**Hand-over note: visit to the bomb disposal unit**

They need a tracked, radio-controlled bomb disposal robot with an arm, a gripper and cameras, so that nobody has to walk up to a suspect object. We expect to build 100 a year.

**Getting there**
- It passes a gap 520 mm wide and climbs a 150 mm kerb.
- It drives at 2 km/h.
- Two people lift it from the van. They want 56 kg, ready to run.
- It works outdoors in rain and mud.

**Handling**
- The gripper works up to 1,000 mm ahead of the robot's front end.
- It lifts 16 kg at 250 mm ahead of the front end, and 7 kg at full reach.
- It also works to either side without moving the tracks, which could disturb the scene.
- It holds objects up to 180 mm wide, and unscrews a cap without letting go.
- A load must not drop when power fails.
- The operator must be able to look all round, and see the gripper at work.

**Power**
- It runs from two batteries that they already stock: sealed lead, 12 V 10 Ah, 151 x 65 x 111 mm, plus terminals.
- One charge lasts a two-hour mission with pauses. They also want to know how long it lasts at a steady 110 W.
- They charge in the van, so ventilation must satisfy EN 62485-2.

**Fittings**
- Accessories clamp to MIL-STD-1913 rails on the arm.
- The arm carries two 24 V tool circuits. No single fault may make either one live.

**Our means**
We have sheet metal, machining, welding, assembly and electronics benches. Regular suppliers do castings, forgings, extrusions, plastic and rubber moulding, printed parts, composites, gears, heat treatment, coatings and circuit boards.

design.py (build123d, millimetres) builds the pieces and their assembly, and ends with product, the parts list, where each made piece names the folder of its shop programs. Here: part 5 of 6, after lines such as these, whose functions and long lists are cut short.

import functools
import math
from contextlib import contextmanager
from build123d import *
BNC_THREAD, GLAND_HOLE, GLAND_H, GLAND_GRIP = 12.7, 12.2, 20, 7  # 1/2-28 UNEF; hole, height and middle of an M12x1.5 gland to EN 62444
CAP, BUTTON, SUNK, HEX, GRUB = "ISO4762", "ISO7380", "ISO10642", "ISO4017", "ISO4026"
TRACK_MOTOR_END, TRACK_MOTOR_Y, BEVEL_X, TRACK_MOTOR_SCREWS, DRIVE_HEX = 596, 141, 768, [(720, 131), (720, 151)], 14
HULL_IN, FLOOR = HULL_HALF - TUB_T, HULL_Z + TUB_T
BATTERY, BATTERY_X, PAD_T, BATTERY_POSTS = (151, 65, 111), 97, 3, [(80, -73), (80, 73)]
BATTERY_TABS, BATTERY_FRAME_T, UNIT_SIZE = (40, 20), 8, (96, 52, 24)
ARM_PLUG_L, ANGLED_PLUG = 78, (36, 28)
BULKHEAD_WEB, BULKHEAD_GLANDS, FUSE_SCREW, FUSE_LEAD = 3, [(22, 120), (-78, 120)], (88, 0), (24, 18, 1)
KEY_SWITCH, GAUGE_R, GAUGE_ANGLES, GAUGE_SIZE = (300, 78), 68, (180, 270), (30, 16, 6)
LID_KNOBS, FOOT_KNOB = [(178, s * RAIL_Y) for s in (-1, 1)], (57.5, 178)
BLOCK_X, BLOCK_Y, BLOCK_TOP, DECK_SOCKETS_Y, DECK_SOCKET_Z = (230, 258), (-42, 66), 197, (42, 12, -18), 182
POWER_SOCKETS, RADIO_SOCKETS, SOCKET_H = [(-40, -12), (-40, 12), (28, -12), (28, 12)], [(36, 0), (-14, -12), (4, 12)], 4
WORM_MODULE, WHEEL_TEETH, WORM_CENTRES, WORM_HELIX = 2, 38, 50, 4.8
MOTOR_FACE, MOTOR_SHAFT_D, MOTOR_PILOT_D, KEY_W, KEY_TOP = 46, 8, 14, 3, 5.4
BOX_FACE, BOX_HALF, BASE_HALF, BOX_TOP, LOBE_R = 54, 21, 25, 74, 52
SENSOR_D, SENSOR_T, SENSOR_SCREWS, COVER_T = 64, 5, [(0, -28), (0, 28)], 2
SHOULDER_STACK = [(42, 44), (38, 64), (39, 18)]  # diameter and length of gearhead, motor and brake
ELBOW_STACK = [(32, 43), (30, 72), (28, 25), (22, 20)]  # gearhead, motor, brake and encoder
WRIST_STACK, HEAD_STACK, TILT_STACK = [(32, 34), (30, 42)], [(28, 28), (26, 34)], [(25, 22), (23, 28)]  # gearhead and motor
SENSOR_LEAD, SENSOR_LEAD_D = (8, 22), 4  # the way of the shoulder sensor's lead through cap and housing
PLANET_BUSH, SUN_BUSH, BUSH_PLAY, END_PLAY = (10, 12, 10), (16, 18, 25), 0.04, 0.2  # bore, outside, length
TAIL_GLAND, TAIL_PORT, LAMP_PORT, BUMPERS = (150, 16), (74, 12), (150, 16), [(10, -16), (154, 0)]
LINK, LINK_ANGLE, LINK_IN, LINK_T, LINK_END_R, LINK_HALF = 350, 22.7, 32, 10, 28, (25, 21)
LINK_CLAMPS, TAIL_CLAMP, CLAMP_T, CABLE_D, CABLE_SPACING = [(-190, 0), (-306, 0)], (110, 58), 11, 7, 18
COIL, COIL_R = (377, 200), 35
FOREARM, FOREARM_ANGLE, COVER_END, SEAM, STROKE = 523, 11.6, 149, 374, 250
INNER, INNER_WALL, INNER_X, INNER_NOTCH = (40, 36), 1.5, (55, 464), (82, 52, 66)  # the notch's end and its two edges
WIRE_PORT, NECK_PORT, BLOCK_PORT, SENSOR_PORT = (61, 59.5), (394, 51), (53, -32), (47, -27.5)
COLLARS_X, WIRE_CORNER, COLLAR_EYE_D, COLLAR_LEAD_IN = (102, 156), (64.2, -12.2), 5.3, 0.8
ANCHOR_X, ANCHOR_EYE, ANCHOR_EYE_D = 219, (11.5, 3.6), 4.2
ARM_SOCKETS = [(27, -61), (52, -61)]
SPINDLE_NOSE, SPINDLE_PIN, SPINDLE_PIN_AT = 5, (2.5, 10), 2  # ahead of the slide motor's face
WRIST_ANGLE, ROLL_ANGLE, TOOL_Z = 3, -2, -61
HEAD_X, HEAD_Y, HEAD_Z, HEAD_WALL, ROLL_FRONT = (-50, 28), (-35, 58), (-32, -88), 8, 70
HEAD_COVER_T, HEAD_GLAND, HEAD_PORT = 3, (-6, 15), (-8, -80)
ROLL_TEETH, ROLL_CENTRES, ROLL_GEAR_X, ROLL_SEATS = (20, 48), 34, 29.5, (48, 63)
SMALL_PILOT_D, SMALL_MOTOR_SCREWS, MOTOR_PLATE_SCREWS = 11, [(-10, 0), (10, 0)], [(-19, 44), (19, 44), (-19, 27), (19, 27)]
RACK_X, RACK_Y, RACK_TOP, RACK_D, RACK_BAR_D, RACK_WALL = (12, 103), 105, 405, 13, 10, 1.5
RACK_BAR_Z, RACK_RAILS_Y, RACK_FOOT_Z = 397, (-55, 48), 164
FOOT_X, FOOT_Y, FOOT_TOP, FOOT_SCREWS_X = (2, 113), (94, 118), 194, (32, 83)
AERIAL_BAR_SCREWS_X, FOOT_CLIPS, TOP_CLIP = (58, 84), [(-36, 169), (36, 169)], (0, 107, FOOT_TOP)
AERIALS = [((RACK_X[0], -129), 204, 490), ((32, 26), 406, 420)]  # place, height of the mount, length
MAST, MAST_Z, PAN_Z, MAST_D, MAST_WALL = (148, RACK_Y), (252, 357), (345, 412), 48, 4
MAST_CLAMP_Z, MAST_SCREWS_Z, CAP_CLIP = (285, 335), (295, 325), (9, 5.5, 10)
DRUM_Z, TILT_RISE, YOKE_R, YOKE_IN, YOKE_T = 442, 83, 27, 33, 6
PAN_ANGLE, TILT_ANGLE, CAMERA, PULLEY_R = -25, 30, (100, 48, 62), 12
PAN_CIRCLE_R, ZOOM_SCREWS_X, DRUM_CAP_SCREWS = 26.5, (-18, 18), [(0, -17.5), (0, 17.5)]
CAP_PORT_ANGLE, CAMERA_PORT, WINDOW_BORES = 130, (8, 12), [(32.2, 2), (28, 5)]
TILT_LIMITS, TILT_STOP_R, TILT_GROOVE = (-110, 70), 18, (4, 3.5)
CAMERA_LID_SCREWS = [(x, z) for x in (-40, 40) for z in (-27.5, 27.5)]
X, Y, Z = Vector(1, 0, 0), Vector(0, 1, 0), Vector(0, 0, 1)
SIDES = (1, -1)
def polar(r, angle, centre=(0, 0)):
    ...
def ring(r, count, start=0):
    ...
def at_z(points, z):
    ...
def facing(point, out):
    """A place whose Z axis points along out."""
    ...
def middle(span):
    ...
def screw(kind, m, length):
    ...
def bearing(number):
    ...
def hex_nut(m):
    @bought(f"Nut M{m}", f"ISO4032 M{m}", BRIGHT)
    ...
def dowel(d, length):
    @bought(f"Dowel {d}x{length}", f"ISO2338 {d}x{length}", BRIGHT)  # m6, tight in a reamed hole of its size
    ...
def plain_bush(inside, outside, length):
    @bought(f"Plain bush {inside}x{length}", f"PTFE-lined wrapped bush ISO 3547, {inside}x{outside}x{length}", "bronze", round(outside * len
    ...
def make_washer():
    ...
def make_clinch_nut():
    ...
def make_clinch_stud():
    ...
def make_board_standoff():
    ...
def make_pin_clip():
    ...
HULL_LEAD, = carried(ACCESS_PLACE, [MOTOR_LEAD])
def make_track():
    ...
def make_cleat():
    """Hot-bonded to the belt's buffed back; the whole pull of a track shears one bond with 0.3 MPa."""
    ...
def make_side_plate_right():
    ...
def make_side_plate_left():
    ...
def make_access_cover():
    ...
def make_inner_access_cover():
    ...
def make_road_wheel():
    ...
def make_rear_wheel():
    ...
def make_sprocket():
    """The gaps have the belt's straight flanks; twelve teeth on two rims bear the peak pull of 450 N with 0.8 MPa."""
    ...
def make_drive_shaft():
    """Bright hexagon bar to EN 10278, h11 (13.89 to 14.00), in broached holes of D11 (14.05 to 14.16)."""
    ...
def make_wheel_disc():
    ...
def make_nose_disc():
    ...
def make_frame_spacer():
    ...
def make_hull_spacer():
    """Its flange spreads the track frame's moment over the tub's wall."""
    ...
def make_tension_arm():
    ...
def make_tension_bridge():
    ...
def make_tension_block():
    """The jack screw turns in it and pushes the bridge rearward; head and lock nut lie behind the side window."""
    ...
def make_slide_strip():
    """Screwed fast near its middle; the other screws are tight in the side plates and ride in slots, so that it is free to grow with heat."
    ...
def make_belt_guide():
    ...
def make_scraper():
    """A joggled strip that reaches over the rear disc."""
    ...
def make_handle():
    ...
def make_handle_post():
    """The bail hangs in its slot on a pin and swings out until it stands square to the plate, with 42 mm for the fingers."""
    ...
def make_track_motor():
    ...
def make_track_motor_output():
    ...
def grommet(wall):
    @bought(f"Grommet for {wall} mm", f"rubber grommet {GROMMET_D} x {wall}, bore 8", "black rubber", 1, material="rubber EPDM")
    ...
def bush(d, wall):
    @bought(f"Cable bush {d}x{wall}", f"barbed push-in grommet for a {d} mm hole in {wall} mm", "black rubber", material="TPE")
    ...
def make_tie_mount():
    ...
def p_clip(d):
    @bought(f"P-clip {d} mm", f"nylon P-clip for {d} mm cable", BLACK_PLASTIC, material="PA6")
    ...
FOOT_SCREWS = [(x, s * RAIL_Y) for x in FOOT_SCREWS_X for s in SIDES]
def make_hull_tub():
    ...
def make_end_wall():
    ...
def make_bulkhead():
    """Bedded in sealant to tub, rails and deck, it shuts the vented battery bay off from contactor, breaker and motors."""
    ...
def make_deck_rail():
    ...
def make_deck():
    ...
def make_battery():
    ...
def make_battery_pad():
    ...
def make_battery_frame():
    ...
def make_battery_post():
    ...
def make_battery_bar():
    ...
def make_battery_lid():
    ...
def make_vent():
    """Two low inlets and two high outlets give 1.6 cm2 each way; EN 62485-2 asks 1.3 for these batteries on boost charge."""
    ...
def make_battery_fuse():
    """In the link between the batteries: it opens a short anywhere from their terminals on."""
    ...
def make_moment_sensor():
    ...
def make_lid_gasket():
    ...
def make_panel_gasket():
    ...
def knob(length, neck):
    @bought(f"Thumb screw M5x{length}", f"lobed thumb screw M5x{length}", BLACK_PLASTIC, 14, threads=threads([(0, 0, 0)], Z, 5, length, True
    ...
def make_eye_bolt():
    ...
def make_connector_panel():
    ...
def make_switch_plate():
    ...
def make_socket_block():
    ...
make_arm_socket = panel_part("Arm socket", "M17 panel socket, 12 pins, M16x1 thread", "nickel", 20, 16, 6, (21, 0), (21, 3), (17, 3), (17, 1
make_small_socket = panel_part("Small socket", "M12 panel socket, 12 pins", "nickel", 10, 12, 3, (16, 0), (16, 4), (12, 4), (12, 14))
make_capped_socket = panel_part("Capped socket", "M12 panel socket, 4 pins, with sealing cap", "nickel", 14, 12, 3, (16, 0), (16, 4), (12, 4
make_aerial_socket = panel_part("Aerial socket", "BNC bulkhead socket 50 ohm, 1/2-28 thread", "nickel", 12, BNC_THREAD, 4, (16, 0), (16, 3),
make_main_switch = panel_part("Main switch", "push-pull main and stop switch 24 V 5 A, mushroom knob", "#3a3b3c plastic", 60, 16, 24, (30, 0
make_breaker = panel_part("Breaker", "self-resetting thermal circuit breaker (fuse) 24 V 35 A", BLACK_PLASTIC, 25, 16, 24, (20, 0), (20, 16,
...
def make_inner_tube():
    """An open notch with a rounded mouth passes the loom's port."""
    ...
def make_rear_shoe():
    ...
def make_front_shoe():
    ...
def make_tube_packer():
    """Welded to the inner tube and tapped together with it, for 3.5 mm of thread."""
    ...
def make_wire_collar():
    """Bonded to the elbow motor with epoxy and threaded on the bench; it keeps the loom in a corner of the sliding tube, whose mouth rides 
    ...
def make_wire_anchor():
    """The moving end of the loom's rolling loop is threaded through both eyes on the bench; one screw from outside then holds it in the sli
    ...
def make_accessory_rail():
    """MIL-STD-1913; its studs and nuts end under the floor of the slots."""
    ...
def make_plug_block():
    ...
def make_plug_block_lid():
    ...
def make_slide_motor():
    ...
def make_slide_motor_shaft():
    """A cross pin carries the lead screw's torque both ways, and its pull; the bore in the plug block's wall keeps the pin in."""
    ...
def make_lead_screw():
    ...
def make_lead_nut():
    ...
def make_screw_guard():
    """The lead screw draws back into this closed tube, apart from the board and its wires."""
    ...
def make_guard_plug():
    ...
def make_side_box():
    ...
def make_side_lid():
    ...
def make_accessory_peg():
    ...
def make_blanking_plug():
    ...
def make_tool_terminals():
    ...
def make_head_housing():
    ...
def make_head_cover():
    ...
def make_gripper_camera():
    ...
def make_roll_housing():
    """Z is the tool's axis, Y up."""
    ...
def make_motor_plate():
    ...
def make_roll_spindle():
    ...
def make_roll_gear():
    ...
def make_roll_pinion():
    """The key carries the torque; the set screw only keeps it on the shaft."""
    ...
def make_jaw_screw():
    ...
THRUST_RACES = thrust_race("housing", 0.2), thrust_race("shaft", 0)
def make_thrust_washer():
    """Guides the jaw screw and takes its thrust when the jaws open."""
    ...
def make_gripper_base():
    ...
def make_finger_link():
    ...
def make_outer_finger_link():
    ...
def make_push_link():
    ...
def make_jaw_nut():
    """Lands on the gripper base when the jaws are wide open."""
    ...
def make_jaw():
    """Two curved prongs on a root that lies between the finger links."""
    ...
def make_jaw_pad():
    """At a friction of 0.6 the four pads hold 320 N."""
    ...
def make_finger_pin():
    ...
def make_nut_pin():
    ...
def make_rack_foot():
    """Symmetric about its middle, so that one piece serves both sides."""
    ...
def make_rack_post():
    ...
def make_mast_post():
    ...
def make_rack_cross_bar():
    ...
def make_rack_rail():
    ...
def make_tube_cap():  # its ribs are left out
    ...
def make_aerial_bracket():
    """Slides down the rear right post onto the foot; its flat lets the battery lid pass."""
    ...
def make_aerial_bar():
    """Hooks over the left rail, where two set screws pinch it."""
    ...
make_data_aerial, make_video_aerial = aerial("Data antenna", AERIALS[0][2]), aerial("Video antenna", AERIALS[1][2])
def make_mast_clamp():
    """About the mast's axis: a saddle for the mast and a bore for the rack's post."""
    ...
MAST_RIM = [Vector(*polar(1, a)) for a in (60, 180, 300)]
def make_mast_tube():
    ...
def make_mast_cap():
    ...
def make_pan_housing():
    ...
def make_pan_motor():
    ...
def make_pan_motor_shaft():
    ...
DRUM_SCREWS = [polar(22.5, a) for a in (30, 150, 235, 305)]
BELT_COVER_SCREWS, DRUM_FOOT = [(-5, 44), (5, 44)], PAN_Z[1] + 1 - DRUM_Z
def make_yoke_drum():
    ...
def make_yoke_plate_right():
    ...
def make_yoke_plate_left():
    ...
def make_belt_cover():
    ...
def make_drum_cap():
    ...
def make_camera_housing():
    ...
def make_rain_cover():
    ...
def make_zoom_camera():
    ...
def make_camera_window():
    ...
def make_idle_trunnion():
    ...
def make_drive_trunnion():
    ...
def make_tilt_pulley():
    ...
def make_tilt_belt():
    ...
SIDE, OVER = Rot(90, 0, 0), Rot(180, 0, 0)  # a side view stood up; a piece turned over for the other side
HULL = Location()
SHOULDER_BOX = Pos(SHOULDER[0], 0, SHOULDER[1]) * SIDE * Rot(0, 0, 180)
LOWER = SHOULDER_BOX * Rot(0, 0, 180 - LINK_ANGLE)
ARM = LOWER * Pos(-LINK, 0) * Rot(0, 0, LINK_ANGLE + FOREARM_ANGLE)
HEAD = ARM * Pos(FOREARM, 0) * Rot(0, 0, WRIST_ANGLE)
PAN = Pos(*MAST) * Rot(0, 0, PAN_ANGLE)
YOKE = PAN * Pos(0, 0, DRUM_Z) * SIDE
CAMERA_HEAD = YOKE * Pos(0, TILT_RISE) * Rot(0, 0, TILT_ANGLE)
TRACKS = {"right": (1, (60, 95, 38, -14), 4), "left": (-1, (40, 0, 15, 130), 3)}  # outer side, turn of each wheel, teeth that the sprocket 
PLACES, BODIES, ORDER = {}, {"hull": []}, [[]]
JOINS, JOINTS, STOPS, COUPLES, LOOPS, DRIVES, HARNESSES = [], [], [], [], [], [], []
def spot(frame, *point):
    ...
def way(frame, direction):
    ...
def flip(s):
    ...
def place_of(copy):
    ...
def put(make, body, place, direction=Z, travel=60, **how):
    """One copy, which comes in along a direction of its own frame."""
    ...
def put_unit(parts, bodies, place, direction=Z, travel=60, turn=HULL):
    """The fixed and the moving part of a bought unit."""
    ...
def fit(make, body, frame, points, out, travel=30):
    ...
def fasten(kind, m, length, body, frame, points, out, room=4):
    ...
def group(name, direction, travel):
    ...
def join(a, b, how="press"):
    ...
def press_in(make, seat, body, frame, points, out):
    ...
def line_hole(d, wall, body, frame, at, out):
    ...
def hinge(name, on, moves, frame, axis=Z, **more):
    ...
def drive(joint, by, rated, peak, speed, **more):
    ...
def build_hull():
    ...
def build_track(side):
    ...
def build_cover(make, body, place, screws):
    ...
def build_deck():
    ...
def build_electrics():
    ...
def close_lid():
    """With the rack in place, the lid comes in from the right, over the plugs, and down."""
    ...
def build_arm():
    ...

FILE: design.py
def build_camera_head():
    with group("camera head", Z, 40):
        put(make_yoke_drum, "yoke", YOKE)
        with group("camera", way(YOKE, Y), 60):
            housing = put(make_camera_housing, "camera", CAMERA_HEAD)
            pins = [put(make, "camera", CAMERA_HEAD * flip(s)) for s, make in zip(SIDES, (make_idle_trunnion, make_drive_trunnion))]
            stop = put(dowel(3, 12), "camera", CAMERA_HEAD * Pos(0, -TILT_STOP_R, CAMERA[2] / 2 - 7))
            join(stop, housing)
            join(put(make_camera_window, "camera", CAMERA_HEAD * facing((CAMERA[0] / 2 - 2, 0, 0), X)), housing, "glue")
            line_hole(5, 3, "camera", CAMERA_HEAD, (-CAMERA[0] / 2, *CAMERA_PORT), -X)
            put(make_zoom_camera, "camera", CAMERA_HEAD, Y)
            fasten(SUNK, 3, 8, "camera", CAMERA_HEAD, [(x, -CAMERA[1] / 2, 0) for x in ZOOM_SCREWS_X], -Y)
            build_cover(make_rain_cover, "camera", CAMERA_HEAD * facing((0, CAMERA[1] / 2, 0), Y), CAMERA_LID_SCREWS)
        faces = [YOKE * Rot(0, a, 0) * Pos(0, 0, YOKE_IN) for a in (0, 180)]
        for side, face, pin in zip(("right", "left"), faces, pins):
            with group(f"{side} yoke plate", way(face, Z), 60):
                plate = put(make_yoke_plate_left if side == "left" else make_yoke_plate_right, "yoke", face)
                outer, inner = put_unit(bearing("688"), ("yoke", "camera"), face * Pos(0, TILT_RISE), -Z)
                if side == "left":
                    motor = put_unit(TILT_MOTOR, ("yoke", "tilt pulley"), face, -Z)
                    fasten(SUNK, 3, 12, "yoke", face, at_z(SMALL_MOTOR_SCREWS, YOKE_T), Z)
            fasten(SUNK, 3, 12, "yoke", face, at_z(DRUM_SCREWS, YOKE_T), Z)
            for pair in ((pin, housing), (outer, plate), (inner, pin)):
                join(*pair)
        right, left = (face * Pos(0, 0, YOKE_T) for face in faces)
        seats = {"tilt pulley": (left * Pos(0, 0, 1), 7.5), "camera": (left * Pos(0, TILT_RISE, 1), 8)}
        pulleys = [put(make_tilt_pulley, body, place) for body, (place, _) in seats.items()]
        belt = put(make_tilt_belt, "yoke", left * Pos(0, 0, 1.9))
        for body, (place, top) in seats.items():
            fasten(GRUB, 3, 5, body, place, [(top, 0, 9)], X)
        put(make_belt_cover, "yoke", left)
        fasten(BUTTON, 3, 20, "yoke", left, at_z(BELT_COVER_SCREWS, 15), Z)
        fasten(BUTTON, 3, 6, "yoke", right, at_z(BELT_COVER_SCREWS, 0), Z)
        line_hole(12, YOKE_T, "yoke", right, (0, 0, 0), Z)
        put(make_drum_cap, "yoke", right)
        line_hole(5, 10, "yoke", right, (*polar(23, CAP_PORT_ANGLE), 6), Vector(*polar(1, CAP_PORT_ANGLE)))
        fasten(CAP, 3, 16, "yoke", right, at_z(DRUM_CAP_SCREWS, 10.5), Z)
    fasten(GRUB, 4, 12, "yoke", YOKE, [(19.5, DRUM_FOOT + 5, 0)], X)
    hinge("pan", "hull", "yoke", PAN * Pos(0, 0, PAN_Z[1]), range=[-180 - PAN_ANGLE, 180 - PAN_ANGLE])
    hinge("tilt", "yoke", "camera", CAMERA_HEAD, range=[a - TILT_ANGLE for a in TILT_LIMITS])
    STOPS.extend({"joint": "tilt", "at": a - TILT_ANGLE, "between": [stop, "Yoke plate right-1"]} for a in TILT_LIMITS)
    hinge("tilt pulley", "yoke", "tilt pulley", YOKE * Pos(0, 0, -YOKE_IN))
    COUPLES.append({"follows": "tilt pulley", "drive": "tilt", "between": pulleys, "belt": belt})
    drive("tilt", motor, 1.2, 2, 30)


def build_clip(d, place):
    put(p_clip(d), "hull", place, travel=10)
    fasten(BUTTON, 3, 6, "hull", place, [(0, 0, 1)], Z)


def build_rack():
    mast = Pos(*MAST)
    feet = [Pos(middle(FOOT_X), 0) * Rot(0, 0, a) for a in (0, 180)]
    for foot in feet:
        put(make_rack_foot, "hull", foot)
    fasten(CAP, 5, 35, "hull", HULL, at_z(FOOT_SCREWS, FOOT_TOP - 16), Z)
    with group("rack", Z, 60):
        bars, posts = [], []
        for x in RACK_X:
            bars.append(put(make_rack_cross_bar, "hull", Pos(x, 0, RACK_BAR_Z) * SIDE, X))
            if x == RACK_X[0]:
                rails = [put(make_rack_rail, "hull", Pos(middle(RACK_X), y, RACK_BAR_Z) * Rot(0, 90, 0)) for y in RACK_RAILS_Y]
            posts += [put(make_mast_post if (x, s) == (RACK_X[1], 1) else make_rack_post, "hull", Pos(x, s * RACK_Y), Y * s) for s in SIDES]
            for other in rails + posts[-2:]:
                join(other, bars[-1], "weld")  # TIG
        for post in posts:
            press_in(make_tube_cap, post, "hull", place_of(post), [(0, 0, RACK_TOP)], Z)
        bracket = Pos(RACK_X[0], -RACK_Y, FOOT_TOP)
        put(make_aerial_bracket, "hull", bracket, -Z)
        fasten(GRUB, 4, 5, "hull", bracket, [(-RACK_D / 2 - 5, 0, 5)], -X)
        put(make_aerial_bar, "hull", HULL)
        fasten(GRUB, 5, 10, "hull", HULL, [(x, RACK_RAILS_Y[1] - RACK_BAR_D / 2 - 10, RACK_BAR_Z) for x in AERIAL_BAR_SCREWS_X], -Y)
        with group("mast", -Z, 260):
            put(make_mast_tube, "hull", mast)
            put(make_mast_clamp, "hull", mast, -X)
            fit(screw(CAP, 4, 8), "hull", mast, [(-MAST_D / 2 - 4, 0, z) for z in MAST_SCREWS_Z], -X, 45)
            put(make_pan_housing, "hull", mast)
            motor = put_unit((make_pan_motor, make_pan_motor_shaft), ("hull", "yoke"), mast * Pos(0, 0, PAN_Z[1]), turn=Rot(0, 0, PAN_ANGLE))
            with group("mast cap", -Z, 60):
                put(make_mast_cap, "hull", mast * Pos(0, 0, MAST_Z[0]))
                fit(make_small_socket, "hull", mast, [(0, 0, MAST_Z[0] - 4)], -Z)
                build_clip(3, mast * Pos(0, 0, MAST_Z[0]) * Pos(*CAP_CLIP))
            for out in MAST_RIM:
                fasten(GRUB, 5, 6, "hull", mast, [out * (MAST_D / 2 + 6) + Z * (PAN_Z[0] + 6)], out)
                fasten(BUTTON, 3, 10, "hull", mast, [out * (MAST_D / 2) + Z * (MAST_Z[0] + 5)], out)
            fasten(SUNK, 3, 12, "hull", mast, at_z(ring(PAN_CIRCLE_R, 4, 45), PAN_Z[1]), Z)
        fasten(GRUB, 5, 16, "hull", HULL, [(RACK_X[1] + math.sqrt((RACK_D / 2 - RACK_WALL) ** 2 - 4) - 16, RACK_Y, middle(MAST_CLAMP_Z))], -X)
    clips = [(d, foot * facing((x, FOOT_Y[1], z), Y) * Rot(0, 0, 180)) for foot, d in zip(feet, (6, 3)) for x, z in FOOT_CLIPS]
    for d, clip in clips + [(3, feet[0] * Pos(*TOP_CLIP) * Rot(0, 0, 180))]:
        build_clip(d, clip)
    for foot in feet:
        fasten(GRUB, 5, 8, "hull", foot, [(x - middle(FOOT_X), RACK_Y + RACK_D / 2 + 8, FOOT_KNOB[1]) for x in RACK_X], Y)
    build_camera_head()
    drive("pan", motor, 1.5, 2.5, 45)
    for make, (at, z, _) in zip((make_data_aerial, make_video_aerial), AERIALS):
        put(make, "hull", Pos(*at, z))


def plug_in():
    """The cable plugs that show outside."""
    for place in PLACES["Arm socket"][len(DECK_SOCKETS_Y):]:
        put(make_arm_plug, "forearm", place, travel=14)
    for place, body, turn in zip(PLACES["Small socket"], ("hull", "slide", "hull"), (135, 0, 205)):
        put(make_small_plug, body, place * Rot(0, 0, turn), travel=12)
    for k, turn in enumerate((-105, 110)):
        join(put(make_aerial_plug, "hull", PLACES["Aerial socket"][k] * Rot(0, 0, turn), travel=12), f"Aerial socket-{k + 1}")


# ================================================================ wiring
# Rails: 24 V from two 12 V batteries in series, with a 40 A fuse in their link, through the 35 A breaker. A 3 A fuse and the stop switch feed +24V: the logic, the contactor's coil,
#   and by a resettable 1.1 A fuse AUX for radio, lamp and drive camera. No motor hangs on it. The contactor, which the stop switch drops, feeds every drive:
#   VTRACK 30 A to Power driver-1 (21 A at rated pull), VARM 15 A to Power driver-2, VHULL and VFORE 7.5 A each to the driver and forearm boards.
#   All four report their current, and the controller holds the sum to 30 A. Each board makes its own 5 V; each driver halts when its commands cease.
# Track motors, brakes and encoders: Power driver-1, by the track leads.
# Turret motor and sensor: driver board, by the turret lead. Pan, tilt and zoom camera: driver board, by the mast cable, which also takes the RS-485 bus to the camera for zoom and focus.
# Shoulder motor and brake: Power driver-2; shoulder sensor, lamp and drive camera: control board; all by the turret cable.
# Elbow motor and brake: Power driver-2, and slide motor: driver board, by the arm power cable. Their encoders: control and driver board, by the arm signal cable.
# Wrist motor and sensor, tool terminals, and by the head cable the roll and jaw motors, their encoders and the gripper camera: forearm board, on the RS-485 bus.
# Tool circuits: their relays' coils have no supply but TOOL_KEY, which passes the control board's switch (set from the console by radio, never from the bus)
#   and the arming key on the deck, and has a core of its own in the arm signal cable. Both moment sensors: control board, by their lead.
# Each camera's video has a return of its own, to a differential input of the radio: coax in the looms, a screened pair in the arm signal and mast cables.
CONTROL, HULL_DRIVER, ARM_DRIVER = "Control board-1", "Driver board-1", "Forearm board-1"
THREADED = {"fitted_in_place": True}  # terminated after the wires are threaded
GROUND, MICRO_COAX_D = ("GND", "black"), 1.2
BUS, SENSE, AUX, CAMERA_SUPPLY = [("A", "green"), ("B", "yellow")], [("+5V", "orange"), GROUND], [("AUX", "red"), GROUND], [("CAMERA", "red"), GROUND]
FOREARM_SUPPLY, TOOL_KEY = [("VFORE", "red"), GROUND], [("TOOL_KEY", "pink")]
ARM_TAILS = {"shoulder": ("Mini-Fit 2x3", (328, -48, 138), 5), "elbow": ("Mini-Fit 2x2", (328, -28, 138), 3.8)}  # housing, place, amps


def pair(motor):
    return [(motor + "A", "brown"), (motor + "B", "blue")]


def brake(joint):
    return [(joint + "_BRAKE+", "pink"), (joint + "_BRAKE-", "white")]


def pulses(joint):
    return [(joint + "_A", "grey"), (joint + "_B", "white")]


def angle_nets(signal):
    return SENSE + [(signal, "violet")]


def video(camera=""):
    return [("VIDEO" + camera, "white"), ("SCREEN" + camera, "grey")]


def end(on, by, at, out, frame=None, row=None, **more):
    """An end on a copy, in that copy's coordinates unless a frame is given."""
    frame = frame or place_of(on)
    return {"on": on, "by": by, "at": spot(frame, *at), "out": way(frame, Vector(out).normalized()), **({"row": way(frame, row)} if row else {}), **more}


def tabs(on, at, out=-Z, frame=None, after=None, pitch=5):
    """The solder tabs of a motor or lamp."""
    return end(on, "solder", at, out, frame, Y if Vector(out).X else X, pitch=pitch, after=after or on, **THREADED)


def header(board, ref, **more):
    return {"board": board, "ref": ref, **more}


def socket_back(socket, depth=3, pitch=1.4, **more):
    return end(socket, "solder", (0, 0, -depth), -Z, row=X, pitch=pitch, **more)


def plug(drawn, socket, by, **more):
    at, out = ((0, 0, ARM_PLUG_L), Z) if drawn.startswith("Arm") else ((ANGLED_PLUG[0], 0, ANGLED_PLUG[1]), X)
    return end(socket, by, at, out, place_of(drawn), drawn=drawn, keyed="coded inserts", **more)


def unit_plug(unit, by, k, **more):
    return end(unit, by, (*(RADIO_SOCKETS if unit == "Radio-1" else POWER_SOCKETS)[k], UNIT_SIZE[2] + SOCKET_H), Z, row=Y, **more)


def inline(name, out, other):
    by, at, _ = ARM_TAILS[name]
    return {"by": by, "at": Vector(at), "out": out, "row": Y, "mates": f"{other}.{name}"}


def hold(frame, at, along, **by):
    return {**by, "at": spot(frame, *at), "along": way(frame, Vector(along).normalized())}


def mounted(k, d):
    return hold(place_of(f"Tie mount-{k}"), (0, 0, 5 + d / 2), X, tie=f"Tie mount-{k}")


def clipped(d, numbers=(1, 2)):
    return {f"clip {k}": hold(place_of(f"P-clip {d} mm-{k}"), (0, -d / 2 - 4, d / 2 + 1.1), X, by=f"P-clip {d} mm-{k}") for k in numbers}


def led(frame, *points):
    return [spot(frame, *p) for p in points]


def wires(nets, a, first_a, b, first_b, size, amps=0.05):
    return [[net, f"{a}.{first_a + k}", f"{b}.{first_b + k}", f"{size} {colour}", amps] for k, (net, colour) in enumerate(nets)]


def cable(kind, d, *loads):
    """loads: nets and their amps, in the order of the pins."""
    rows = [(net, colour, amps) for nets, amps in loads for net, colour in nets]
    cores = [[net, str(k), str(k), colour, amps] for k, (net, colour, amps) in enumerate(rows, 1)]
    return [{"kind": kind, "d": d, "from": "a", "to": "b", **({"cores": cores} if cores else {})}]


def coax(camera, a, first_a, b, first_b, far_camera=None):
    """far_camera: where the nets have another name at the second end."""
    nets = video(camera) if far_camera is None else [(f"{near}>{far}", colour) for (near, colour), (far, _) in zip(video(camera), video(far_camera))]
    return [{"kind": "75 ohm micro coax", "d": MICRO_COAX_D, "from": a, "to": b, "cores": [[net, str(first_a + k), str(first_b + k), colour, 0.02] for k, (net, colour) in enumerate(nets)]}]


def covered(*via):
    return {"via": list(via), "cover": "sleeve"}


def harness(name, after, ends, runs, **more):
    HARNESSES.append({"name": name, **({"after": after} if after else {}), "ends": ends, "runs": runs, **more})


def lead(name, after, a, b, *via, **more):
    harness(name, after, {"a": a, "b": b}, [["a", *via, "b"]], **more)

def wire_hull():
    floor, serial = "Battery frame-1", [("DRIVE_TX", "green"), ("DRIVE_RX", "yellow"), GROUND]
    for k, (name, net, size, amps, length) in enumerate((("Track", "VTRACK", "AWG12", 21, 100), ("Arm", "VARM", "AWG16", 10, 130))):
        driver = f"Power driver-{k + 1}"
        lead(f"{name} driver supply", floor, header(CONTROL, f"J{3 + k}"), unit_plug(driver, "XT60", 0, keyed="by length"), length,
             wires=wires([GROUND, (net, "red")], "a", 1, "b", 1, size + " silicone", amps))
        lead(f"{name} driver serial", floor, header(CONTROL, f"J{10 + k}", keyed="one shared bus"), unit_plug(driver, "JST XH 3", 1), length + 10 * k, wires=wires(serial, "a", 1, "b", 1, "AWG26"))
    lead("Hull supply", floor, header(CONTROL, "J13", keyed="two like rails"), header(HULL_DRIVER, "J1"), 150, wires=wires([("VHULL>+24V", "red"), GROUND], "a", 1, "b", 1, "AWG18 silicone", 4.3))
    lead("Hull bus", floor, header(CONTROL, "J9"), header(HULL_DRIVER, "J6"), 150, *led(HULL, (250, -5, 105), (252, -50, 105)),
         wires=wires(BUS, "a", 1, "b", 1, "AWG26"), cables=coax("", "a", 3, "b", 3))
    lead("Radio lead", floor, header(CONTROL, "J6"), unit_plug("Radio-1", "JST XH 10", 0), 75, wires=wires([("RADIO_RX", "green"), ("RADIO_TX", "yellow"), *AUX[::-1]], "a", 7, "b", 7, "AWG24", 0.25),
         cables=[c for k, camera in enumerate(("_ARM", "_DRIVE", "")) for c in coax(camera, "a", 2 * k + 1, "b", 2 * k + 1)])
    for k, (side, (outer, _, _)) in enumerate(TRACKS.items()):
        motor, x, z = f"Track motor-{k + 1}", *HULL_LEAD
        to_driver = [140, *led(HULL, (498, -72, 95), (472, -50, 122))] if outer > 0 else [190, *led(HULL, (470, 66, 80), (440, 24, 95), (444, 8, 120))]
        socket = unit_plug("Power driver-1", "Mini-Fit 2x4", 2 + k, keyed="by length", amps=13, **THREADED)  # with high-current contacts
        harness(f"Track lead {side}", f"@{side} track", {"a": end(motor, "lead", (TRACK_MOTOR_END, z, 0), -X, row=Z), "b": socket},
                [covered("a", 85, *led(HULL, (x, -outer * 140, z)), "gland", 100, *led(HULL, (x - 1, -outer * 81, 110)), "tie", *to_driver, "b")],
                holds={"gland": hold(HULL, (x, -outer * (HULL_IN - GLAND_GRIP), z), Y * outer, by=f"Cable gland 7 mm-{2 - k}"), "tie": mounted(k + 1, 6.5)},
                wires=wires(pair("TRACK"), "a", 1, "b", 1, "AWG16 silicone", 10.5) + wires(brake("TRACK") + SENSE + pulses("TRACK"), "a", 3, "b", 3, "AWG26 PTFE", 0.3))
    harness("Turret lead", "@deck", {"board": header(HULL_DRIVER, "J2", **THREADED), "motor": tabs("Turret motor-1", (0, 0, -stack_length(WRIST_STACK)), after="@turret cartridge"), "sensor": end("Angle sensor-2", "lead", (SENSOR_D / 2, 0, 2), X, row=Y)},
            [["board", 175, *led(HULL, (280, -48, 112)), "y", 80, "motor"], ["y", 132, *led(HULL, (480, 0, 132)), "sensor"]], holds={"y": mounted(5, 3.4)},
            wires=wires(pair("M1"), "board", 1, "motor", 1, "AWG22", 2.1) + wires(angle_nets("POS"), "board", 3, "sensor", 1, "AWG26 PTFE"))
    harness("Moment sensor lead", "@deck", {"board": header(CONTROL, "J15"), "x": end("Moment sensor-1", "lead", (GAUGE_SIZE[0] / 2, 0, 3), X), "y": end("Moment sensor-2", "lead", (0, GAUGE_SIZE[1] / 2, 3), Y)},
            [["board", 130, *led(HULL, (350, -12, 125), (385, -24, 140)), "tie", 60, "x"], ["tie", 132, "y"]], holds={"tie": mounted(6, 3)},
            wires=wires(angle_nets("MOMENT_X"), "board", 1, "x", 1, "AWG26 PTFE") + wires(angle_nets("MOMENT_Y"), "board", 4, "y", 1, "AWG26 PTFE"))
    # Plugged to the driver in the open tub; they end under the panel's opening in two housings that can't be swapped.
    sockets = {f"{name} channel": unit_plug("Power driver-2", "Mini-Fit 2x4", k, keyed=f"keying plug in cavity {5 + k}") for k, name in enumerate(ARM_TAILS, 2)}
    harness("Arm driver tails", floor, sockets | {name: inline(name, X, "Panel loom") for name in ARM_TAILS},
            [[f"{name} channel", 80 + 20 * k, Vector(452, -102, 126), "tie", 115 + 20 * k, Vector(385, -95, 128), Vector(365, at[1] - 6, 137), name]
             for k, (name, (_, at, _)) in enumerate(ARM_TAILS.items())], holds={"tie": mounted(4, 4.5)},
            wires=[w for name, (_, _, amps) in ARM_TAILS.items()
                   for w in wires(pair(name.upper()), f"{name} channel", 1, name, 1, "AWG20 PTFE", amps) + wires(brake(name.upper()), f"{name} channel", 3, name, 3, "AWG26 PTFE", 0.3)])


def wire_panel():
    def tab(battery, s):
        return end(f"Battery-{battery}", "spade 6.3", (BATTERY_TABS[0], s * BATTERY_TABS[1], BATTERY[2] + 4), X)

    def blade(unit, s):
        return end(unit, "spade 6.3", (0, 4.5 * s, -24), -Z)
    laid, heavy, amps = "Battery bar-1", "AWG12 silicone", 22.1
    for k, s in enumerate(SIDES, 1):
        holder = end("Battery fuse-1", "lead", (FUSE_LEAD[0], s * FUSE_LEAD[1], FUSE_LEAD[2]), Y * s)
        lead(f"Battery link {k}", "Battery fuse-1", tab(k, -s), holder, 110, *led(HULL, (171, s * 26, 182), (157, s * 40, 182), (128, s * 37, 182)), wires=[[f"MID{k}", "a.1", "b.1", heavy + " blue", amps]])
    glands = {f"gland {k}": hold(place_of(f"Cable gland 6 mm-{k}"), (0, 0, GLAND_GRIP), Z, by=f"Cable gland 6 mm-{k}") for k in (1, 2)}
    harness("Battery lead", laid, {"minus": tab(1, 1) | THREADED, "plus": tab(2, -1) | THREADED, "in": blade("Breaker-1", -1), "out": blade("Breaker-1", 1), "board": header(CONTROL, "J1")},
            [covered("minus", 128, *led(HULL, (176, 52, 172), (177, 34, 135)), "gland 1"), ["gland 1", 90, *led(HULL, (232, 14, 121), (234, -8, 124)), "board"],
             covered("plus", 126, *led(HULL, (176, -53, 172), (177, -68, 135)), "gland 2"), ["gland 2", 75, "tie"], ["board", 135, *led(HULL, (236, -45, 130), (242, -88, 126)), "tie"],
             ["tie", 125, *led(HULL, (325, -104, 92)), "in"], ["tie", 130, *led(HULL, (325, -92, 95)), "out"]], holds={**glands, "tie": mounted(3, 9.4)},
            wires=[["GND", "minus.1", "board.1", heavy + " black", amps], ["CELLS", "plus.1", "in.1", heavy + " red", amps], ["VBAT", "out.1", "board.2", heavy + " red", amps]])
    lead("Switch lead", laid, header(CONTROL, "J2"), end("Main switch-1", "spade 4.8", (0, 0, -24), -Z, row=X, pitch=9), 130, wires=wires([("LOGIC", "red"), ("+24V", "orange")], "a", 1, "b", 1, "AWG22 silicone", 1.1))
    lead("Arming lead", laid, header(CONTROL, "J14"), socket_back("Arming switch-1", 24, 5), 150, wires=wires([("TOOL_FEED", "red")] + TOOL_KEY, "a", 1, "b", 1, "AWG26 PTFE"))
    lead("Charge lead", laid, header(CONTROL, "J5"), socket_back("Capped socket-1", pitch=4), 140, wires=wires([("CHARGE", "red"), GROUND], "a", 1, "b", 1, "AWG20", 3))
    harness("Mast socket lead", laid, {"a": header(HULL_DRIVER, "J3"), "b": socket_back("Small socket-1")}, [covered("a", 220, "b")],
            wires=wires(pair("M2") + pair("M3") + CAMERA_SUPPLY, "a", 1, "b", 1, "AWG24 PTFE", 0.3) + wires(BUS, "a", 9, "b", 9, "AWG26 PTFE"), cables=coax("", "a", 7, "b", 7))
    for k in (1, 2):
        lead(f"Radio pigtail {k}", laid, unit_plug("Radio-1", "SMA", k, keyed="by length"), socket_back(f"Aerial socket-{k}", 4), 245 - 60 * k, cables=cable("coax RG178", 1.8))
    sockets = {name: socket_back(f"Arm socket-{k}", 6) for k, name in enumerate(("turret", "power", "signal"), 1)}
    harness("Panel loom", laid, {**sockets, "arm": header(CONTROL, "J7"), "base": header(CONTROL, "J8"), "supply": header(CONTROL, "J12", keyed="two like rails"), "slide": header(HULL_DRIVER, "J4", keyed="red housings"),
                                 **{name: inline(name, -X, "Arm driver tails") for name in ARM_TAILS}},
            [["turret", 70, "y"], ["power", 60, "y"], ["signal", 70, "y"], ["y", 100, "arm"], ["y", 100, "base"], ["y", 125, "supply"], ["y", 135, "slide"], ["y", 100, "shoulder"], ["y", 90, "elbow"]],
            holds={"y": hold(HULL, (246, 12, 138), (1, 0, -2))},
            wires=wires([("LAMP", "blue")] + AUX, "base", 1, "turret", 1, "AWG24 PTFE", 0.5) + wires(angle_nets("SHOULDER_POS"), "base", 6, "turret", 6, "AWG26 PTFE")
            + wires(pair("SHOULDER"), "shoulder", 1, "turret", 9, "AWG20 PTFE", 5) + wires(brake("SHOULDER"), "shoulder", 3, "turret", 11, "AWG26 PTFE", 0.3)
            + wires(FOREARM_SUPPLY, "supply", 1, "power", 1, "AWG20 PTFE", 4.3) + wires(pair("ELBOW"), "elbow", 1, "power", 3, "AWG20 PTFE", 3.8)
            + wires(brake("ELBOW"), "elbow", 3, "power", 5, "AWG26 PTFE", 0.3) + wires(pair("M4"), "slide", 1, "power", 7, "AWG22 PTFE", 1.3)
            + wires(BUS, "arm", 1, "signal", 1, "AWG26 PTFE") + wires(angle_nets("ELBOW_POS"), "arm", 5, "signal", 5, "AWG26 PTFE") + wires(pulses("SLIDE"), "slide", 3, "signal", 8, "AWG26 PTFE")
            + wires(TOOL_KEY, "arm", 9, "signal", 10, "AWG26 PTFE"),
            cables=coax("_DRIVE", "base", 4, "turret", 4) + coax("_ARM", "arm", 3, "signal", 3))


def deck_coil(y):
    """One standing turn ahead of a deck plug: the slack for the turret."""
    return [Vector(x, y + 4 * k, z) for k, (x, z) in enumerate(polar(COIL_R, a, COIL) for a in range(-70, 291, 60))]


def wire_arm():
    power = [(FOREARM_SUPPLY, 4.3), (pair("ELBOW"), 3.8), (brake("ELBOW"), 0.3), (pair("M4"), 1.3)]
    signals = [(BUS + video("_ARM") + angle_nets("ELBOW_POS") + pulses("SLIDE") + TOOL_KEY, 0.05)]
    for name, k, s, loads, kind, lengths in (("power", 1, 1, power, "8x0.5 robot cable", (390, 445, 255)), ("signal", 2, -1, signals, "10x0.14 screened twisted-pair robot cable", (425, 420, 295))):
        row, over_link, (socket_y, socket_z) = s * CABLE_SPACING / 2, -LINK_IN - LINK_T - CABLE_D / 2, ARM_SOCKETS[k - 1]
        holds = {"tail": hold(SHOULDER_BOX, (TAIL_CLAMP[0], TAIL_CLAMP[1] + row, -BASE_HALF - CABLE_D / 2), -X, by="Cable clamp-1"),
                 **{f"link {j}": hold(LOWER, (x, row, over_link), -X, by=f"Cable clamp-{j + 1}") for j, (x, _) in enumerate(LINK_CLAMPS, 1)}}
        round_shoulder = led(LOWER, *at_z([polar(44 + 4 * s, a) for a in (-65, -15, 35, 90)] + [(-120, row + 4), (-158, row)], over_link - 5))
        round_elbow = led(ARM, *at_z([polar(41 - 6 * s, a, (-23, 25 - 3 * s)) for a in (-90, -135, 180, 135, 90)], -56 - 6 * s), (10, socket_y + 4, socket_z))
        lead(f"Arm {name} cable", None, *(plug(f"Arm plug-{j}", f"Arm socket-{j}", "M17 12") for j in (k + 1, k + 3)),
             lengths[0], *deck_coil(DECK_SOCKETS_Y[k]), Vector(430, 38, 187 - row), "tail", lengths[1], *round_shoulder, "link 1", 117, "link 2", lengths[2], *round_elbow,
             holds=holds, cables=cable(kind, CABLE_D, *loads))
    entry = hold(SHOULDER_BOX, (*TAIL_GLAND, -BASE_HALF - GLAND_GRIP), Z, by="Cable gland 7 mm-3")
    sensor_plug = {"by": "JST PH 3", "at": spot(SHOULDER_BOX, 95, 10, 17), "row": Z, "body": "turret", **THREADED}
    lead("Shoulder sensor lead", "@shoulder cap", end("Angle sensor-1", "lead", (SENSOR_D / 2 - 1, *SENSOR_LEAD), X, SHOULDER_BOX, Y),
         sensor_plug | {"out": X, "mates": "Turret cable.sensor"}, 63, *led(SHOULDER_BOX, (62, *SENSOR_LEAD)), wires=wires(angle_nets("SHOULDER_POS"), "a", 1, "b", 1, "AWG28 silicone"))
    harness("Turret cable", "Lamp-1",
            {"deck": plug("Arm plug-1", "Arm socket-1", "M17 12", **THREADED), "lamp": tabs("Lamp-1", (-22, 0, -17), (-1, 0, -1)), "camera": end("Drive camera-1", "M8 4", (-36, 0, 0), -X, **THREADED),
             "motor": end("Shoulder motor-1", "lead", (MOTOR_FACE + 85, WORM_CENTRES - SHOULDER_STACK[1][0] / 2, 0), -Y, SHOULDER_BOX, X),
             "sensor": sensor_plug | {"out": -X, "mates": "Shoulder sensor lead.b"}},
            [covered("deck", 360, *deck_coil(DECK_SOCKETS_Y[0]), Vector(440, 70, 215), "gland"), ["gland", 50, "motor"],
             ["gland", 86, *led(SHOULDER_BOX, (138, 12, 8)), "sensor"],
             covered("gland", 190, *led(SHOULDER_BOX, (*LAMP_PORT, 20), (*LAMP_PORT, 32), (140, 45, 45), (105, 52, 65)), "lamp"),
             ["gland", 120, *led(SHOULDER_BOX, (130, 10, 0), (90, 10, 0), (*TAIL_PORT, -20)), "y"], covered("y", 105, *led(HULL, (490, 50, 232), (476, 68, 222)), "camera")],
            holds={"gland": entry, "y": hold(SHOULDER_BOX, (*TAIL_PORT, -BASE_HALF - 5), -Z)},
            wires=wires([("LAMP", "blue"), AUX[0]], "deck", 1, "lamp", 1, "AWG24 silicone", 0.4) + wires(AUX, "deck", 2, "camera", 1, "AWG26 silicone", 0.1)
            + wires(pair("SHOULDER"), "deck", 9, "motor", 1, "AWG18 silicone", 5) + wires(brake("SHOULDER"), "deck", 11, "motor", 3, "AWG26 silicone", 0.3) + wires(angle_nets("SHOULDER_POS"), "deck", 6, "sensor", 1, "AWG28 silicone"),
            cables=coax("_DRIVE", "deck", 4, "camera", 3))
    eye, neck, closed = WORM_CENTRES - INNER[0] / 2 + INNER_WALL + ANCHOR_EYE[1], at_z([NECK_PORT], -12) + at_z([NECK_PORT], -28), "@wrist and slide"
    harness("Forearm loom", "Wire collar-2",  # threaded through the collars on the bench; its long end hangs out of the tube's mouth until the slide goes in
            {"power": socket_back("Arm socket-4", 6, 1.6, after="@plug block", **THREADED), "signal": socket_back("Arm socket-5", 6, after="@plug block", **THREADED),
             "slide": tabs("Slide motor-1", (150, 43, -36), Y, ARM, "@plug block", 2.5), "elbow": end("Elbow motor-1", "lead", (MOTOR_FACE + stack_length(ELBOW_STACK) - 4, 54, -10.3), (-1.5, 0.4, -1), ARM),
             "supply": header(ARM_DRIVER, "J1", after=closed, **THREADED), "bus": header(ARM_DRIVER, "J6", after=closed, **THREADED)},
            [["signal", 70, *led(ARM, (155, 54, -48)), "y"], ["power", 105, *led(ARM, (155, 34, -55), (168, 52, -44)), "y"], ["slide", 26, "y"],
             ["y", 85, *led(ARM, (117, *BLOCK_PORT), (96, 57, -32), (68, 60, -33)), "port", 19, "gearhead", 32, "collar 1", COLLARS_X[1] - COLLARS_X[0], "collar 2", 46, "elbow"],
             ["collar 2", 383, *led(ARM, (240, 63, -11), (360, 62, -10), (370, 58, -8), (374, 50, -2), (370, 42, 4), (360, 39, 7), (258, 37, 9)), "moving"],
             ["moving", 58, *led(ARM, (ANCHOR_X - 22, 34, 0)), "return"], covered("return", 200, *led(ARM, (365, 36, -10), (386, 45, -5), *neck), "z"), ["z", 20, "supply"], ["z", 70, *led(ARM, (365, 48, -43)), "bus"]],
            holds={"y": hold(ARM, (134, 55, -33), -X, after="@plug block"), "z": hold(ARM, (NECK_PORT[0] - 2, NECK_PORT[1] - 1, -36), (-1, -0.3, -1), after=closed),
                   "port": hold(ARM, (*WIRE_PORT, -BOX_HALF), Z, by="glue", on="Cable bush 10x2-1", after="@plug block"),  # potted
                   "gearhead": hold(ARM, (WIRE_PORT[0] + 12, *WIRE_CORNER), X, by="tape", on="Elbow motor-1"),
                   **{f"collar {k}": hold(ARM, (x + 2.5, *WIRE_CORNER), X, by=f"Wire collar-{k}") for k, x in enumerate(COLLARS_X, 1)},
                   **{name: hold(ARM, (ANCHOR_X, eye, s * ANCHOR_EYE[0]), X * -s, by="Wire anchor-1", after="Wire anchor-1") for name, s in (("moving", 1), ("return", -1))}},
            wires=wires([("VFORE>+24V", "red"), GROUND], "power", 1, "supply", 1, "AWG22 silicone", 4.3) + wires(pair("ELBOW"), "power", 3, "elbow", 1, "AWG20 PTFE", 3.8)
            + wires(brake("ELBOW"), "power", 5, "elbow", 3, "AWG28 PTFE", 0.3) + wires(pair("M4"), "power", 7, "slide", 1, "AWG22 PTFE", 1.3) + wires(BUS, "signal", 1, "bus", 2, "AWG30 silicone")
            + wires(angle_nets("ELBOW_POS"), "signal", 5, "elbow", 5, "AWG28 PTFE") + wires(SENSE, "signal", 5, "slide", 3, "AWG28 PTFE") + wires(pulses("SLIDE"), "signal", 8, "slide", 5, "AWG28 PTFE")
            + wires(TOOL_KEY, "signal", 10, "bus", 1, "AWG30 silicone"),
            cables=coax("_ARM", "signal", 3, "bus", 4, ""))
    harness("Wrist lead", closed, {"board": header(ARM_DRIVER, "J2", **THREADED), "motor": tabs("Turret motor-2", (0, 0, -stack_length(WRIST_STACK))),
                                   "sensor": end("Angle sensor-3", "lead", (*polar(SENSOR_D / 2, 135, (FOREARM, 0)), -BOX_HALF - 2.5), (-1, 1, 0), ARM)},
            [["board", 52, *led(ARM, (335, 54, -38)), "y"], ["y", 72, *led(ARM, (393, 53, -27), (390, 53, -10)), "motor"], covered("y", 150, *led(ARM, (410, 56, -32), (445, *SENSOR_PORT), (460, *SENSOR_PORT)), "sensor")],
            holds={"y": hold(ARM, (360, 55, -34), X)},
            wires=wires(pair("M1"), "board", 1, "motor", 1, "AWG22 PTFE", 2.1) + wires(angle_nets("POS"), "board", 3, "sensor", 1, "AWG28 PTFE"))
    lead("Head socket lead", closed, header(ARM_DRIVER, "J3"), socket_back("Small socket-2", pitch=1), 95, *led(ARM, (325, 55, -44), (358, 52, -43)),
         wires=wires(pair("M2") + pair("M3"), "a", 1, "b", 1, "AWG24 PTFE", 1) + wires(CAMERA_SUPPLY, "a", 5, "b", 5, "AWG28 PTFE", 0.15) + wires(pulses("ROLL") + pulses("JAW"), "a", 9, "b", 9, "AWG28 PTFE"),
         cables=coax("", "a", 7, "b", 7))
    lead("Accessory lead", closed, header(ARM_DRIVER, "J5"), socket_back("Capped socket-2"), 68, *led(ARM, (290, 54, -42)), wires=wires([("ACCESSORY", "red"), GROUND] + BUS, "a", 1, "b", 1, "AWG22 PTFE", 1))
    lead("Tool lead", closed, header(ARM_DRIVER, "J4"), end("Tool terminals-1", "solder", (15, 4, 0), -Z, row=X, pitch=4), 95, *led(ARM, (245, 56, -36)),
         wires=wires(pair("TOOL1"), "a", 1, "b", 1, "AWG22 silicone", 2) + wires(pair("TOOL2"), "a", 5, "b", 3, "AWG22 silicone", 2))
    cover = HEAD_Z[1] - HEAD_COVER_T
    harness("Head cable", None,
            {"plug": plug("Angled plug-2", "Small socket-2", "M12 12", **THREADED), "camera": end("Gripper camera-1", "lead", (-24, 0, 8), -X),
             **{name: tabs(f"{name.title()} motor-1", (-26, y, TOOL_Z - 13), -Z, HEAD, "@roll unit", 2.5) for name, y in (("roll", ROLL_CENTRES), ("jaw", 0))}},
            [covered("plug", 232, *led(ARM, (432, 86, -46), (442, 66, -78), (452, 36, -118), (485, 16, -147), (514, 15, -132)), "gland"), ["gland", 42, "roll"], ["gland", 40, "jaw"],
             covered("gland", 78, *led(HEAD, (HEAD_PORT[0], 40, HEAD_PORT[1]), (HEAD_PORT[0], 60, HEAD_PORT[1])), "camera")],
            holds={"gland": hold(HEAD, (*HEAD_GLAND, cover - GLAND_GRIP), Z, by="Cable gland 5 mm-1")},
            wires=wires(pair("M2"), "plug", 1, "roll", 1, "AWG24 silicone", 1) + wires(pair("M3"), "plug", 3, "jaw", 1, "AWG24 silicone", 1)
            + wires(pulses("ROLL"), "plug", 9, "roll", 5, "AWG28 silicone") + wires(pulses("JAW"), "plug", 11, "jaw", 5, "AWG28 silicone")
            + [w for link in (("plug", 5, "jaw", 3), ("jaw", 3, "roll", 3), ("roll", 3, "camera", 1)) for w in wires(CAMERA_SUPPLY, *link, "AWG28 silicone", 0.15)],
            cables=coax("", "plug", 7, "camera", 3))


def wire_mast():
    mast, port = Pos(*MAST), YOKE_IN + YOKE_T + 6
    lead("Mast cable", None, plug("Angled plug-1", "Small socket-1", "M12 12"), plug("Angled plug-3", "Small socket-3", "M12 12"),
         135, *led(HULL, (185, 130, 175)), "clip 2", 72.5, "clip 1", 245, *led(HULL, (-20, 124, 166), (-40, 118, 190), (-18, 110, 212), (60, 122, 216)),
         holds=clipped(6), cables=cable("10x0.14 screened twisted-pair cable", 5.9, (pair("M2") + pair("M3") + CAMERA_SUPPLY, 0.3), (video(), 0.02), (BUS, 0.05)))
    harness("Mast loom", "Pan motor-1",
            {"socket": socket_back("Small socket-3", after="Small socket-3", **THREADED), "pan": end("Pan motor-1", "lead", (12, 0, -50), -Z),
             "tilt": tabs("Tilt motor-1", (0, 6, -stack_length(TILT_STACK))), "camera": end("Zoom camera-1", "JST PH 6", (-30, *CAMERA_PORT), -X, after="Zoom camera-1", **THREADED)},
            [["socket", 160, *led(mast, (0, 0, 268), (14, 0, 285), (0, 14, 305), (-12, 4, 322), (4, -12, 338)), "pan"],
             ["socket", 22, "clip 1", 225, *led(mast, (16, 4, 274), (0, 14, 288), (-14, 0, 304), (0, -12, 326), (0, 0, 365), (0, 0, 420)), "drum", 36, "tilt"],
             covered("drum", 56, *led(YOKE, (0, -3, 33), (*polar(4, CAP_PORT_ANGLE), port - 2)), "cap",
                     195, *led(YOKE, (-40, 40, 42), (-66, 66, 32), (-86, 58, 22), (-76, 42, 14)), "box", 18, "camera")],
            holds={**clipped(3, [1]), "drum": hold(YOKE, (0, -13.2, 12), Z, tie="Tilt motor-1", after="Tilt motor-1"),
                   "cap": hold(YOKE, (*polar(22.5, CAP_PORT_ANGLE), port), (*polar(1, CAP_PORT_ANGLE), 0), by="Cable bush 5x10-1"),
                   "box": hold(CAMERA_HEAD, (0.5 - CAMERA[0] / 2, *CAMERA_PORT), X, by="Cable bush 5x3-2")},
            wires=wires(pair("M2"), "socket", 1, "pan", 1, "AWG26 silicone", 0.3) + wires(pair("M3"), "socket", 3, "tilt", 1, "AWG26 silicone", 0.3)
            + wires(CAMERA_SUPPLY, "socket", 5, "camera", 1, "AWG30 silicone", 0.2) + wires(BUS, "socket", 9, "camera", 5, "AWG30 silicone"),
            cables=coax("", "socket", 7, "camera", 3))
    data, pictures = ((plug(f"Aerial plug-{k}", f"Aerial socket-{k}", "BNC"), end(name, "SMA", (0, 0, -18), -Z)) for k, name in enumerate(("Data antenna-1", "Video antenna-1"), 1))
    lead("Data antenna cable", None, *data, 140, *led(HULL, (185, -128, 172)), "clip 2", 72.5, "clip 3", 200, *led(HULL, (-45, -120, 156), (-68, -120, 132), (-45, -123, 122), (0, -128, 146)),
         holds=clipped(3, [2, 3]), cables=cable("coax RG174", 2.8))
    lead("Video antenna cable", None, *pictures, 185, *led(HULL, (198, 108, 190), (178, 126, 192), (140, 122, 194)), "clip 4", 275, *led(HULL, (12, 116, 200), (-12, 100, 225), (5, 48, 320)),
         holds=clipped(3, [4]), cables=cable("coax RG174", 2.8))


def copies(make):
    return [place * make() for place in PLACES[make.piece]]


def lay_out():
    build_hull()
    for side in TRACKS:
        build_track(side)
    build_deck()
    build_electrics()
    build_arm()
    build_rack()
    plug_in()
    close_lid()
    wire_hull()
    wire_panel()
    wire_arm()
    wire_mast()


if __name__ == "__main__":
    lay_out()
    assembly = Compound(children=[
        *copies(make_hull_tub),  # Hull tub
        *copies(make_end_wall),  # End wall
        *copies(make_bulkhead),  # Bulkhead
        *copies(make_deck_rail),  # Deck rail
        *copies(make_control_board),  # Control board
        *copies(make_driver_board),  # Driver board
        *copies(make_battery_pad),  # Battery pad
        *copies(make_battery_frame),  # Battery frame
        *copies(make_battery_post),  # Battery post
        *copies(make_side_plate_left),  # Side plate left
        *copies(make_rear_wheel),  # Rear wheel
        *copies(make_tension_arm),  # Tension arm
        *copies(make_tension_bridge),  # Tension bridge
        *copies(make_tension_block),  # Tension block
        *copies(make_road_wheel),  # Road wheel
        *copies(make_sprocket),  # Sprocket
        *copies(make_drive_shaft),  # Drive shaft
        *copies(make_slide_strip),  # Slide strip
        *copies(make_frame_spacer),  # Frame spacer
        *copies(make_side_plate_right),  # Side plate right
        *copies(make_handle),  # Handle
        *copies(make_handle_post),  # Handle post
        *copies(make_cleat),  # Cleat
        *copies(make_access_cover),  # Access cover
        *copies(make_belt_guide),  # Belt guide
        *copies(make_wheel_disc),  # Wheel disc
        *copies(make_nose_disc),  # Nose disc
        *copies(make_inner_access_cover),  # Inner access cover
        *copies(make_scraper),  # Scraper
        *copies(make_hull_spacer),  # Hull spacer
        *copies(make_deck),  # Deck
        *copies(make_turret_plate),  # Turret plate
        *copies(make_turret_shaft),  # Turret shaft
        *copies(make_shoulder_housing),  # Shoulder housing
        *copies(make_ring_gear),  # Ring gear
        *copies(make_planet_carrier),  # Planet carrier
        *copies(make_planet_gear),  # Planet gear
        *copies(make_sun_gear),  # Sun gear
        *copies(make_shoulder_cap),  # Shoulder cap
        *copies(make_worm),  # Worm
        *copies(make_motor_flange),  # Motor flange
        *copies(make_pressure_disc),  # Pressure disc
        *copies(make_shoulder_cover),  # Shoulder cover
        *copies(make_joint_hub),  # Joint hub
        *copies(make_shaft_washer),  # Shaft washer
        *copies(make_motor_box),  # Motor box
        *copies(make_motor_box_lid),  # Motor box lid
        *copies(make_lamp_bracket),  # Lamp bracket
        *copies(make_turret_housing),  # Turret housing
        *copies(make_turret_cover),  # Turret cover
        *copies(make_battery_bar),  # Battery bar
        *copies(make_panel_gasket),  # Panel gasket
        *copies(make_connector_panel),  # Connector panel
        *copies(make_socket_block),  # Socket block
        *copies(make_switch_plate),  # Switch plate
        *copies(make_lid_gasket),  # Lid gasket
        *copies(make_link_bar_left),  # Link bar left
        *copies(make_elbow_housing),  # Elbow housing
        *copies(make_outer_tube),  # Outer tube
        *copies(make_bearing_cap),  # Bearing cap
        *copies(make_wire_collar),  # Wire collar
        *copies(make_elbow_cover),  # Elbow cover
        *copies(make_accessory_rail),  # Accessory rail
        *copies(make_plug_block),  # Plug block
        *copies(make_wrist_housing),  # Wrist housing
        *copies(make_wrist_neck),  # Wrist neck
        *copies(make_wrist_shaft),  # Wrist shaft
        *copies(make_wrist_cover),  # Wrist cover
        *copies(make_inner_tube),  # Inner tube
        *copies(make_tube_packer),  # Tube packer
        *copies(make_wire_anchor),  # Wire anchor
        *copies(make_rear_shoe),  # Rear shoe
        *copies(make_front_shoe),  # Front shoe
        *copies(make_side_box),  # Side box
        *copies(make_forearm_board),  # Forearm board
        *copies(make_screw_guard),  # Screw guard
        *copies(make_side_lid),  # Side lid
        *copies(make_accessory_peg),  # Accessory peg
        *copies(make_plug_block_lid),  # Plug block lid
        *copies(make_head_housing),  # Head housing
        *copies(make_roll_housing),  # Roll housing
        *copies(make_roll_spindle),  # Roll spindle
        *copies(make_roll_gear),  # Roll gear
        *copies(make_jaw_screw),  # Jaw screw
        *copies(make_thrust_washer),  # Thrust washer
        *copies(make_gripper_base),  # Gripper base
        *copies(make_jaw_nut),  # Jaw nut
        *copies(make_push_link),  # Push link
        *copies(make_outer_finger_link),  # Outer finger link
        *copies(make_finger_link),  # Finger link
        *copies(make_jaw),  # Jaw
        *copies(make_jaw_pad),  # Jaw pad
        *copies(make_motor_plate),  # Motor plate
        *copies(make_roll_pinion),  # Roll pinion
        *copies(make_head_cover),  # Head cover
        *copies(make_cross_piece),  # Cross piece
        *copies(make_link_bar_right),  # Link bar right
        *copies(make_cable_clamp),  # Cable clamp
        *copies(make_rack_foot),  # Rack foot
        *copies(make_rack_cross_bar),  # Rack cross bar
        *copies(make_rack_rail),  # Rack rail
        *copies(make_rack_post),  # Rack post
        *copies(make_mast_post),  # Mast post
        *copies(make_aerial_bracket),  # Aerial bracket
        *copies(make_aerial_bar),  # Aerial bar
        *copies(make_mast_tube),  # Mast tube
        *copies(make_mast_clamp),  # Mast clamp
        *copies(make_pan_housing),  # Pan housing
        *copies(make_mast_cap),  # Mast cap
        *copies(make_yoke_drum),  # Yoke drum
        *copies(make_camera_housing),  # Camera housing
        *copies(make_idle_trunnion),  # Idle trunnion
        *copies(make_drive_trunnion),  # Drive trunnion
        *copies(make_rain_cover),  # Rain cover
        *copies(make_yoke_plate_right),  # Yoke plate right
        *copies(make_yoke_plate_left),  # Yoke plate left
        *copies(make_belt_cover),  # Belt cover
        *copies(make_drum_cap),  # Drum cap

        *copies(make_battery_lid),  # Battery lid
        *copies(make_board_standoff),  # Board standoff
        *copies(make_clinch_nut),  # Clinch nut
        *copies(gland(7)),  # Cable gland 7 mm
        *copies(make_gland_nut),  # Gland nut
        *copies(make_tie_mount),  # Tie mount
        *copies(make_radio),  # Radio
        *copies(make_power_driver),  # Power driver
        *copies(bearing("6808")[0]),  # Bearing 6808 outer ring
        *copies(bearing("6808")[1]),  # Bearing 6808 inner ring
        *copies(dowel(3, 12)),  # Dowel 3x12
        *copies(hex_nut(8)),  # Nut M8
        *copies(make_track_motor),  # Track motor
        *copies(make_track_motor_output),  # Track motor output
        *copies(dowel(3, 14)),  # Dowel 3x14
        *copies(make_track),  # Track
        *copies(grommet(2)),  # Grommet for 2 mm
        *copies(make_slewing_outer),  # Slewing bearing outer ring
        *copies(make_slewing_inner),  # Slewing bearing inner ring
        *copies(bearing("7902")[0]),  # Bearing 7902 outer ring
        *copies(bearing("7902")[1]),  # Bearing 7902 inner ring
        *copies(bearing("6810")[0]),  # Bearing 6810 outer ring
        *copies(bearing("6810")[1]),  # Bearing 6810 inner ring
        *copies(plain_bush(*PLANET_BUSH)),  # Plain bush 10x10
        *copies(plain_bush(*SUN_BUSH)),  # Plain bush 16x25
        *copies(make_short_worm_wheel),  # Short-hub worm wheel
        *copies(bearing("6906")[0]),  # Bearing 6906 outer ring
        *copies(bearing("6906")[1]),  # Bearing 6906 inner ring
        *copies(SHOULDER_MOTOR[0]),  # Shoulder motor
        *copies(SHOULDER_MOTOR[1]),  # Shoulder motor shaft
        *copies(dowel(5, 10)),  # Dowel 5x10
        *copies(make_tail_standoff),  # Stand-off M5
        *copies(make_bumper),  # Bumper
        *copies(bush(8, 3)),  # Cable bush 8x3
        *copies(bush(6, 2)),  # Cable bush 6x2
        *copies(make_angle_sensor),  # Angle sensor
        *copies(make_angle_sensor_rotor),  # Angle sensor rotor
        *copies(make_worm_wheel),  # Worm wheel
        *copies(TURRET_MOTOR[0]),  # Turret motor
        *copies(TURRET_MOTOR[1]),  # Turret motor shaft
        *copies(make_eye_bolt),  # Eye bolt
        *copies(make_battery),  # Battery
        *copies(make_arm_socket),  # Arm socket
        *copies(make_aerial_socket),  # Aerial socket
        *copies(make_small_socket),  # Small socket
        *copies(make_breaker),  # Breaker
        *copies(make_capped_socket),  # Capped socket
        *copies(make_main_switch),  # Main switch
        *copies(make_arm_plug),  # Arm plug
        *copies(make_clinch_stud),  # Clinch stud
        *copies(ELBOW_MOTOR[0]),  # Elbow motor
        *copies(ELBOW_MOTOR[1]),  # Elbow motor shaft
        *copies(hex_nut(3)),  # Nut M3
        *copies(make_blanking_plug),  # Blanking plug
        *copies(bush(10, 2)),  # Cable bush 10x2
        *copies(bush(8, 6)),  # Cable bush 8x6
        *copies(make_slide_motor),  # Slide motor
        *copies(make_slide_motor_shaft),  # Slide motor shaft
        *copies(make_lead_screw),  # Lead screw
        *copies(dowel(*SPINDLE_PIN)),  # Dowel 2.5x10
        *copies(bush(12, 8)),  # Cable bush 12x8
        *copies(bush(5, 3)),  # Cable bush 5x3
        *copies(make_lead_nut),  # Lead nut
        *copies(make_guard_plug),  # Guard plug
        *copies(make_washer),  # Washer M3
        *copies(make_tool_terminals),  # Tool terminals
        *copies(bush(6, 8)),  # Cable bush 6x8
        *copies(bearing("6805")[0]),  # Bearing 6805 outer ring
        *copies(bearing("6805")[1]),  # Bearing 6805 inner ring
        *copies(THRUST_RACES[0]),  # Thrust bearing housing ring
        *copies(THRUST_RACES[1]),  # Thrust bearing shaft ring
        *copies(make_finger_pin),  # Finger pin
        *copies(make_pin_clip),  # Pin clip
        *copies(make_nut_pin),  # Nut pin
        *copies(JAW_MOTOR[0]),  # Jaw motor
        *copies(JAW_MOTOR[1]),  # Jaw motor shaft
        *copies(ROLL_MOTOR[0]),  # Roll motor
        *copies(ROLL_MOTOR[1]),  # Roll motor shaft
        *copies(gland(5)),  # Cable gland 5 mm
        *copies(make_gripper_camera),  # Gripper camera
        *copies(make_drive_camera),  # Drive camera
        *copies(make_lamp),  # Lamp
        *copies(make_tube_cap),  # Tube cap
        *copies(make_pan_motor),  # Pan motor
        *copies(make_pan_motor_shaft),  # Pan motor shaft
        *copies(p_clip(3)),  # P-clip 3 mm
        *copies(p_clip(6)),  # P-clip 6 mm
        *copies(make_camera_window),  # Camera window
        *copies(make_zoom_camera),  # Zoom camera
        *copies(bearing("688")[0]),  # Bearing 688 outer ring
        *copies(bearing("688")[1]),  # Bearing 688 inner ring
        *copies(TILT_MOTOR[0]),  # Tilt motor
        *copies(TILT_MOTOR[1]),  # Tilt motor shaft
        *copies(make_tilt_pulley),  # Tilt pulley
        *copies(make_tilt_belt),  # Tilt belt
        *copies(bush(12, 6)),  # Cable bush 12x6
        *copies(bush(5, 10)),  # Cable bush 5x10
        *copies(make_data_aerial),  # Data antenna
        *copies(make_video_aerial),  # Video antenna
        *copies(make_small_plug),  # Angled plug
        *copies(make_aerial_plug),  # Aerial plug
        *copies(make_vent),  # Vent
        *copies(gland(6)),  # Cable gland 6 mm
        *copies(make_battery_fuse),  # Battery fuse
        *copies(make_moment_sensor),  # Moment sensor
        *copies(make_key_switch),  # Arming switch
        *copies(knob(20, 26)),  # Thumb screw M5x20
        *copies(knob(30, 2)),  # Thumb screw M5x30
        *copies(screw(BUTTON, 4, 12)),  # Button screw M4x12
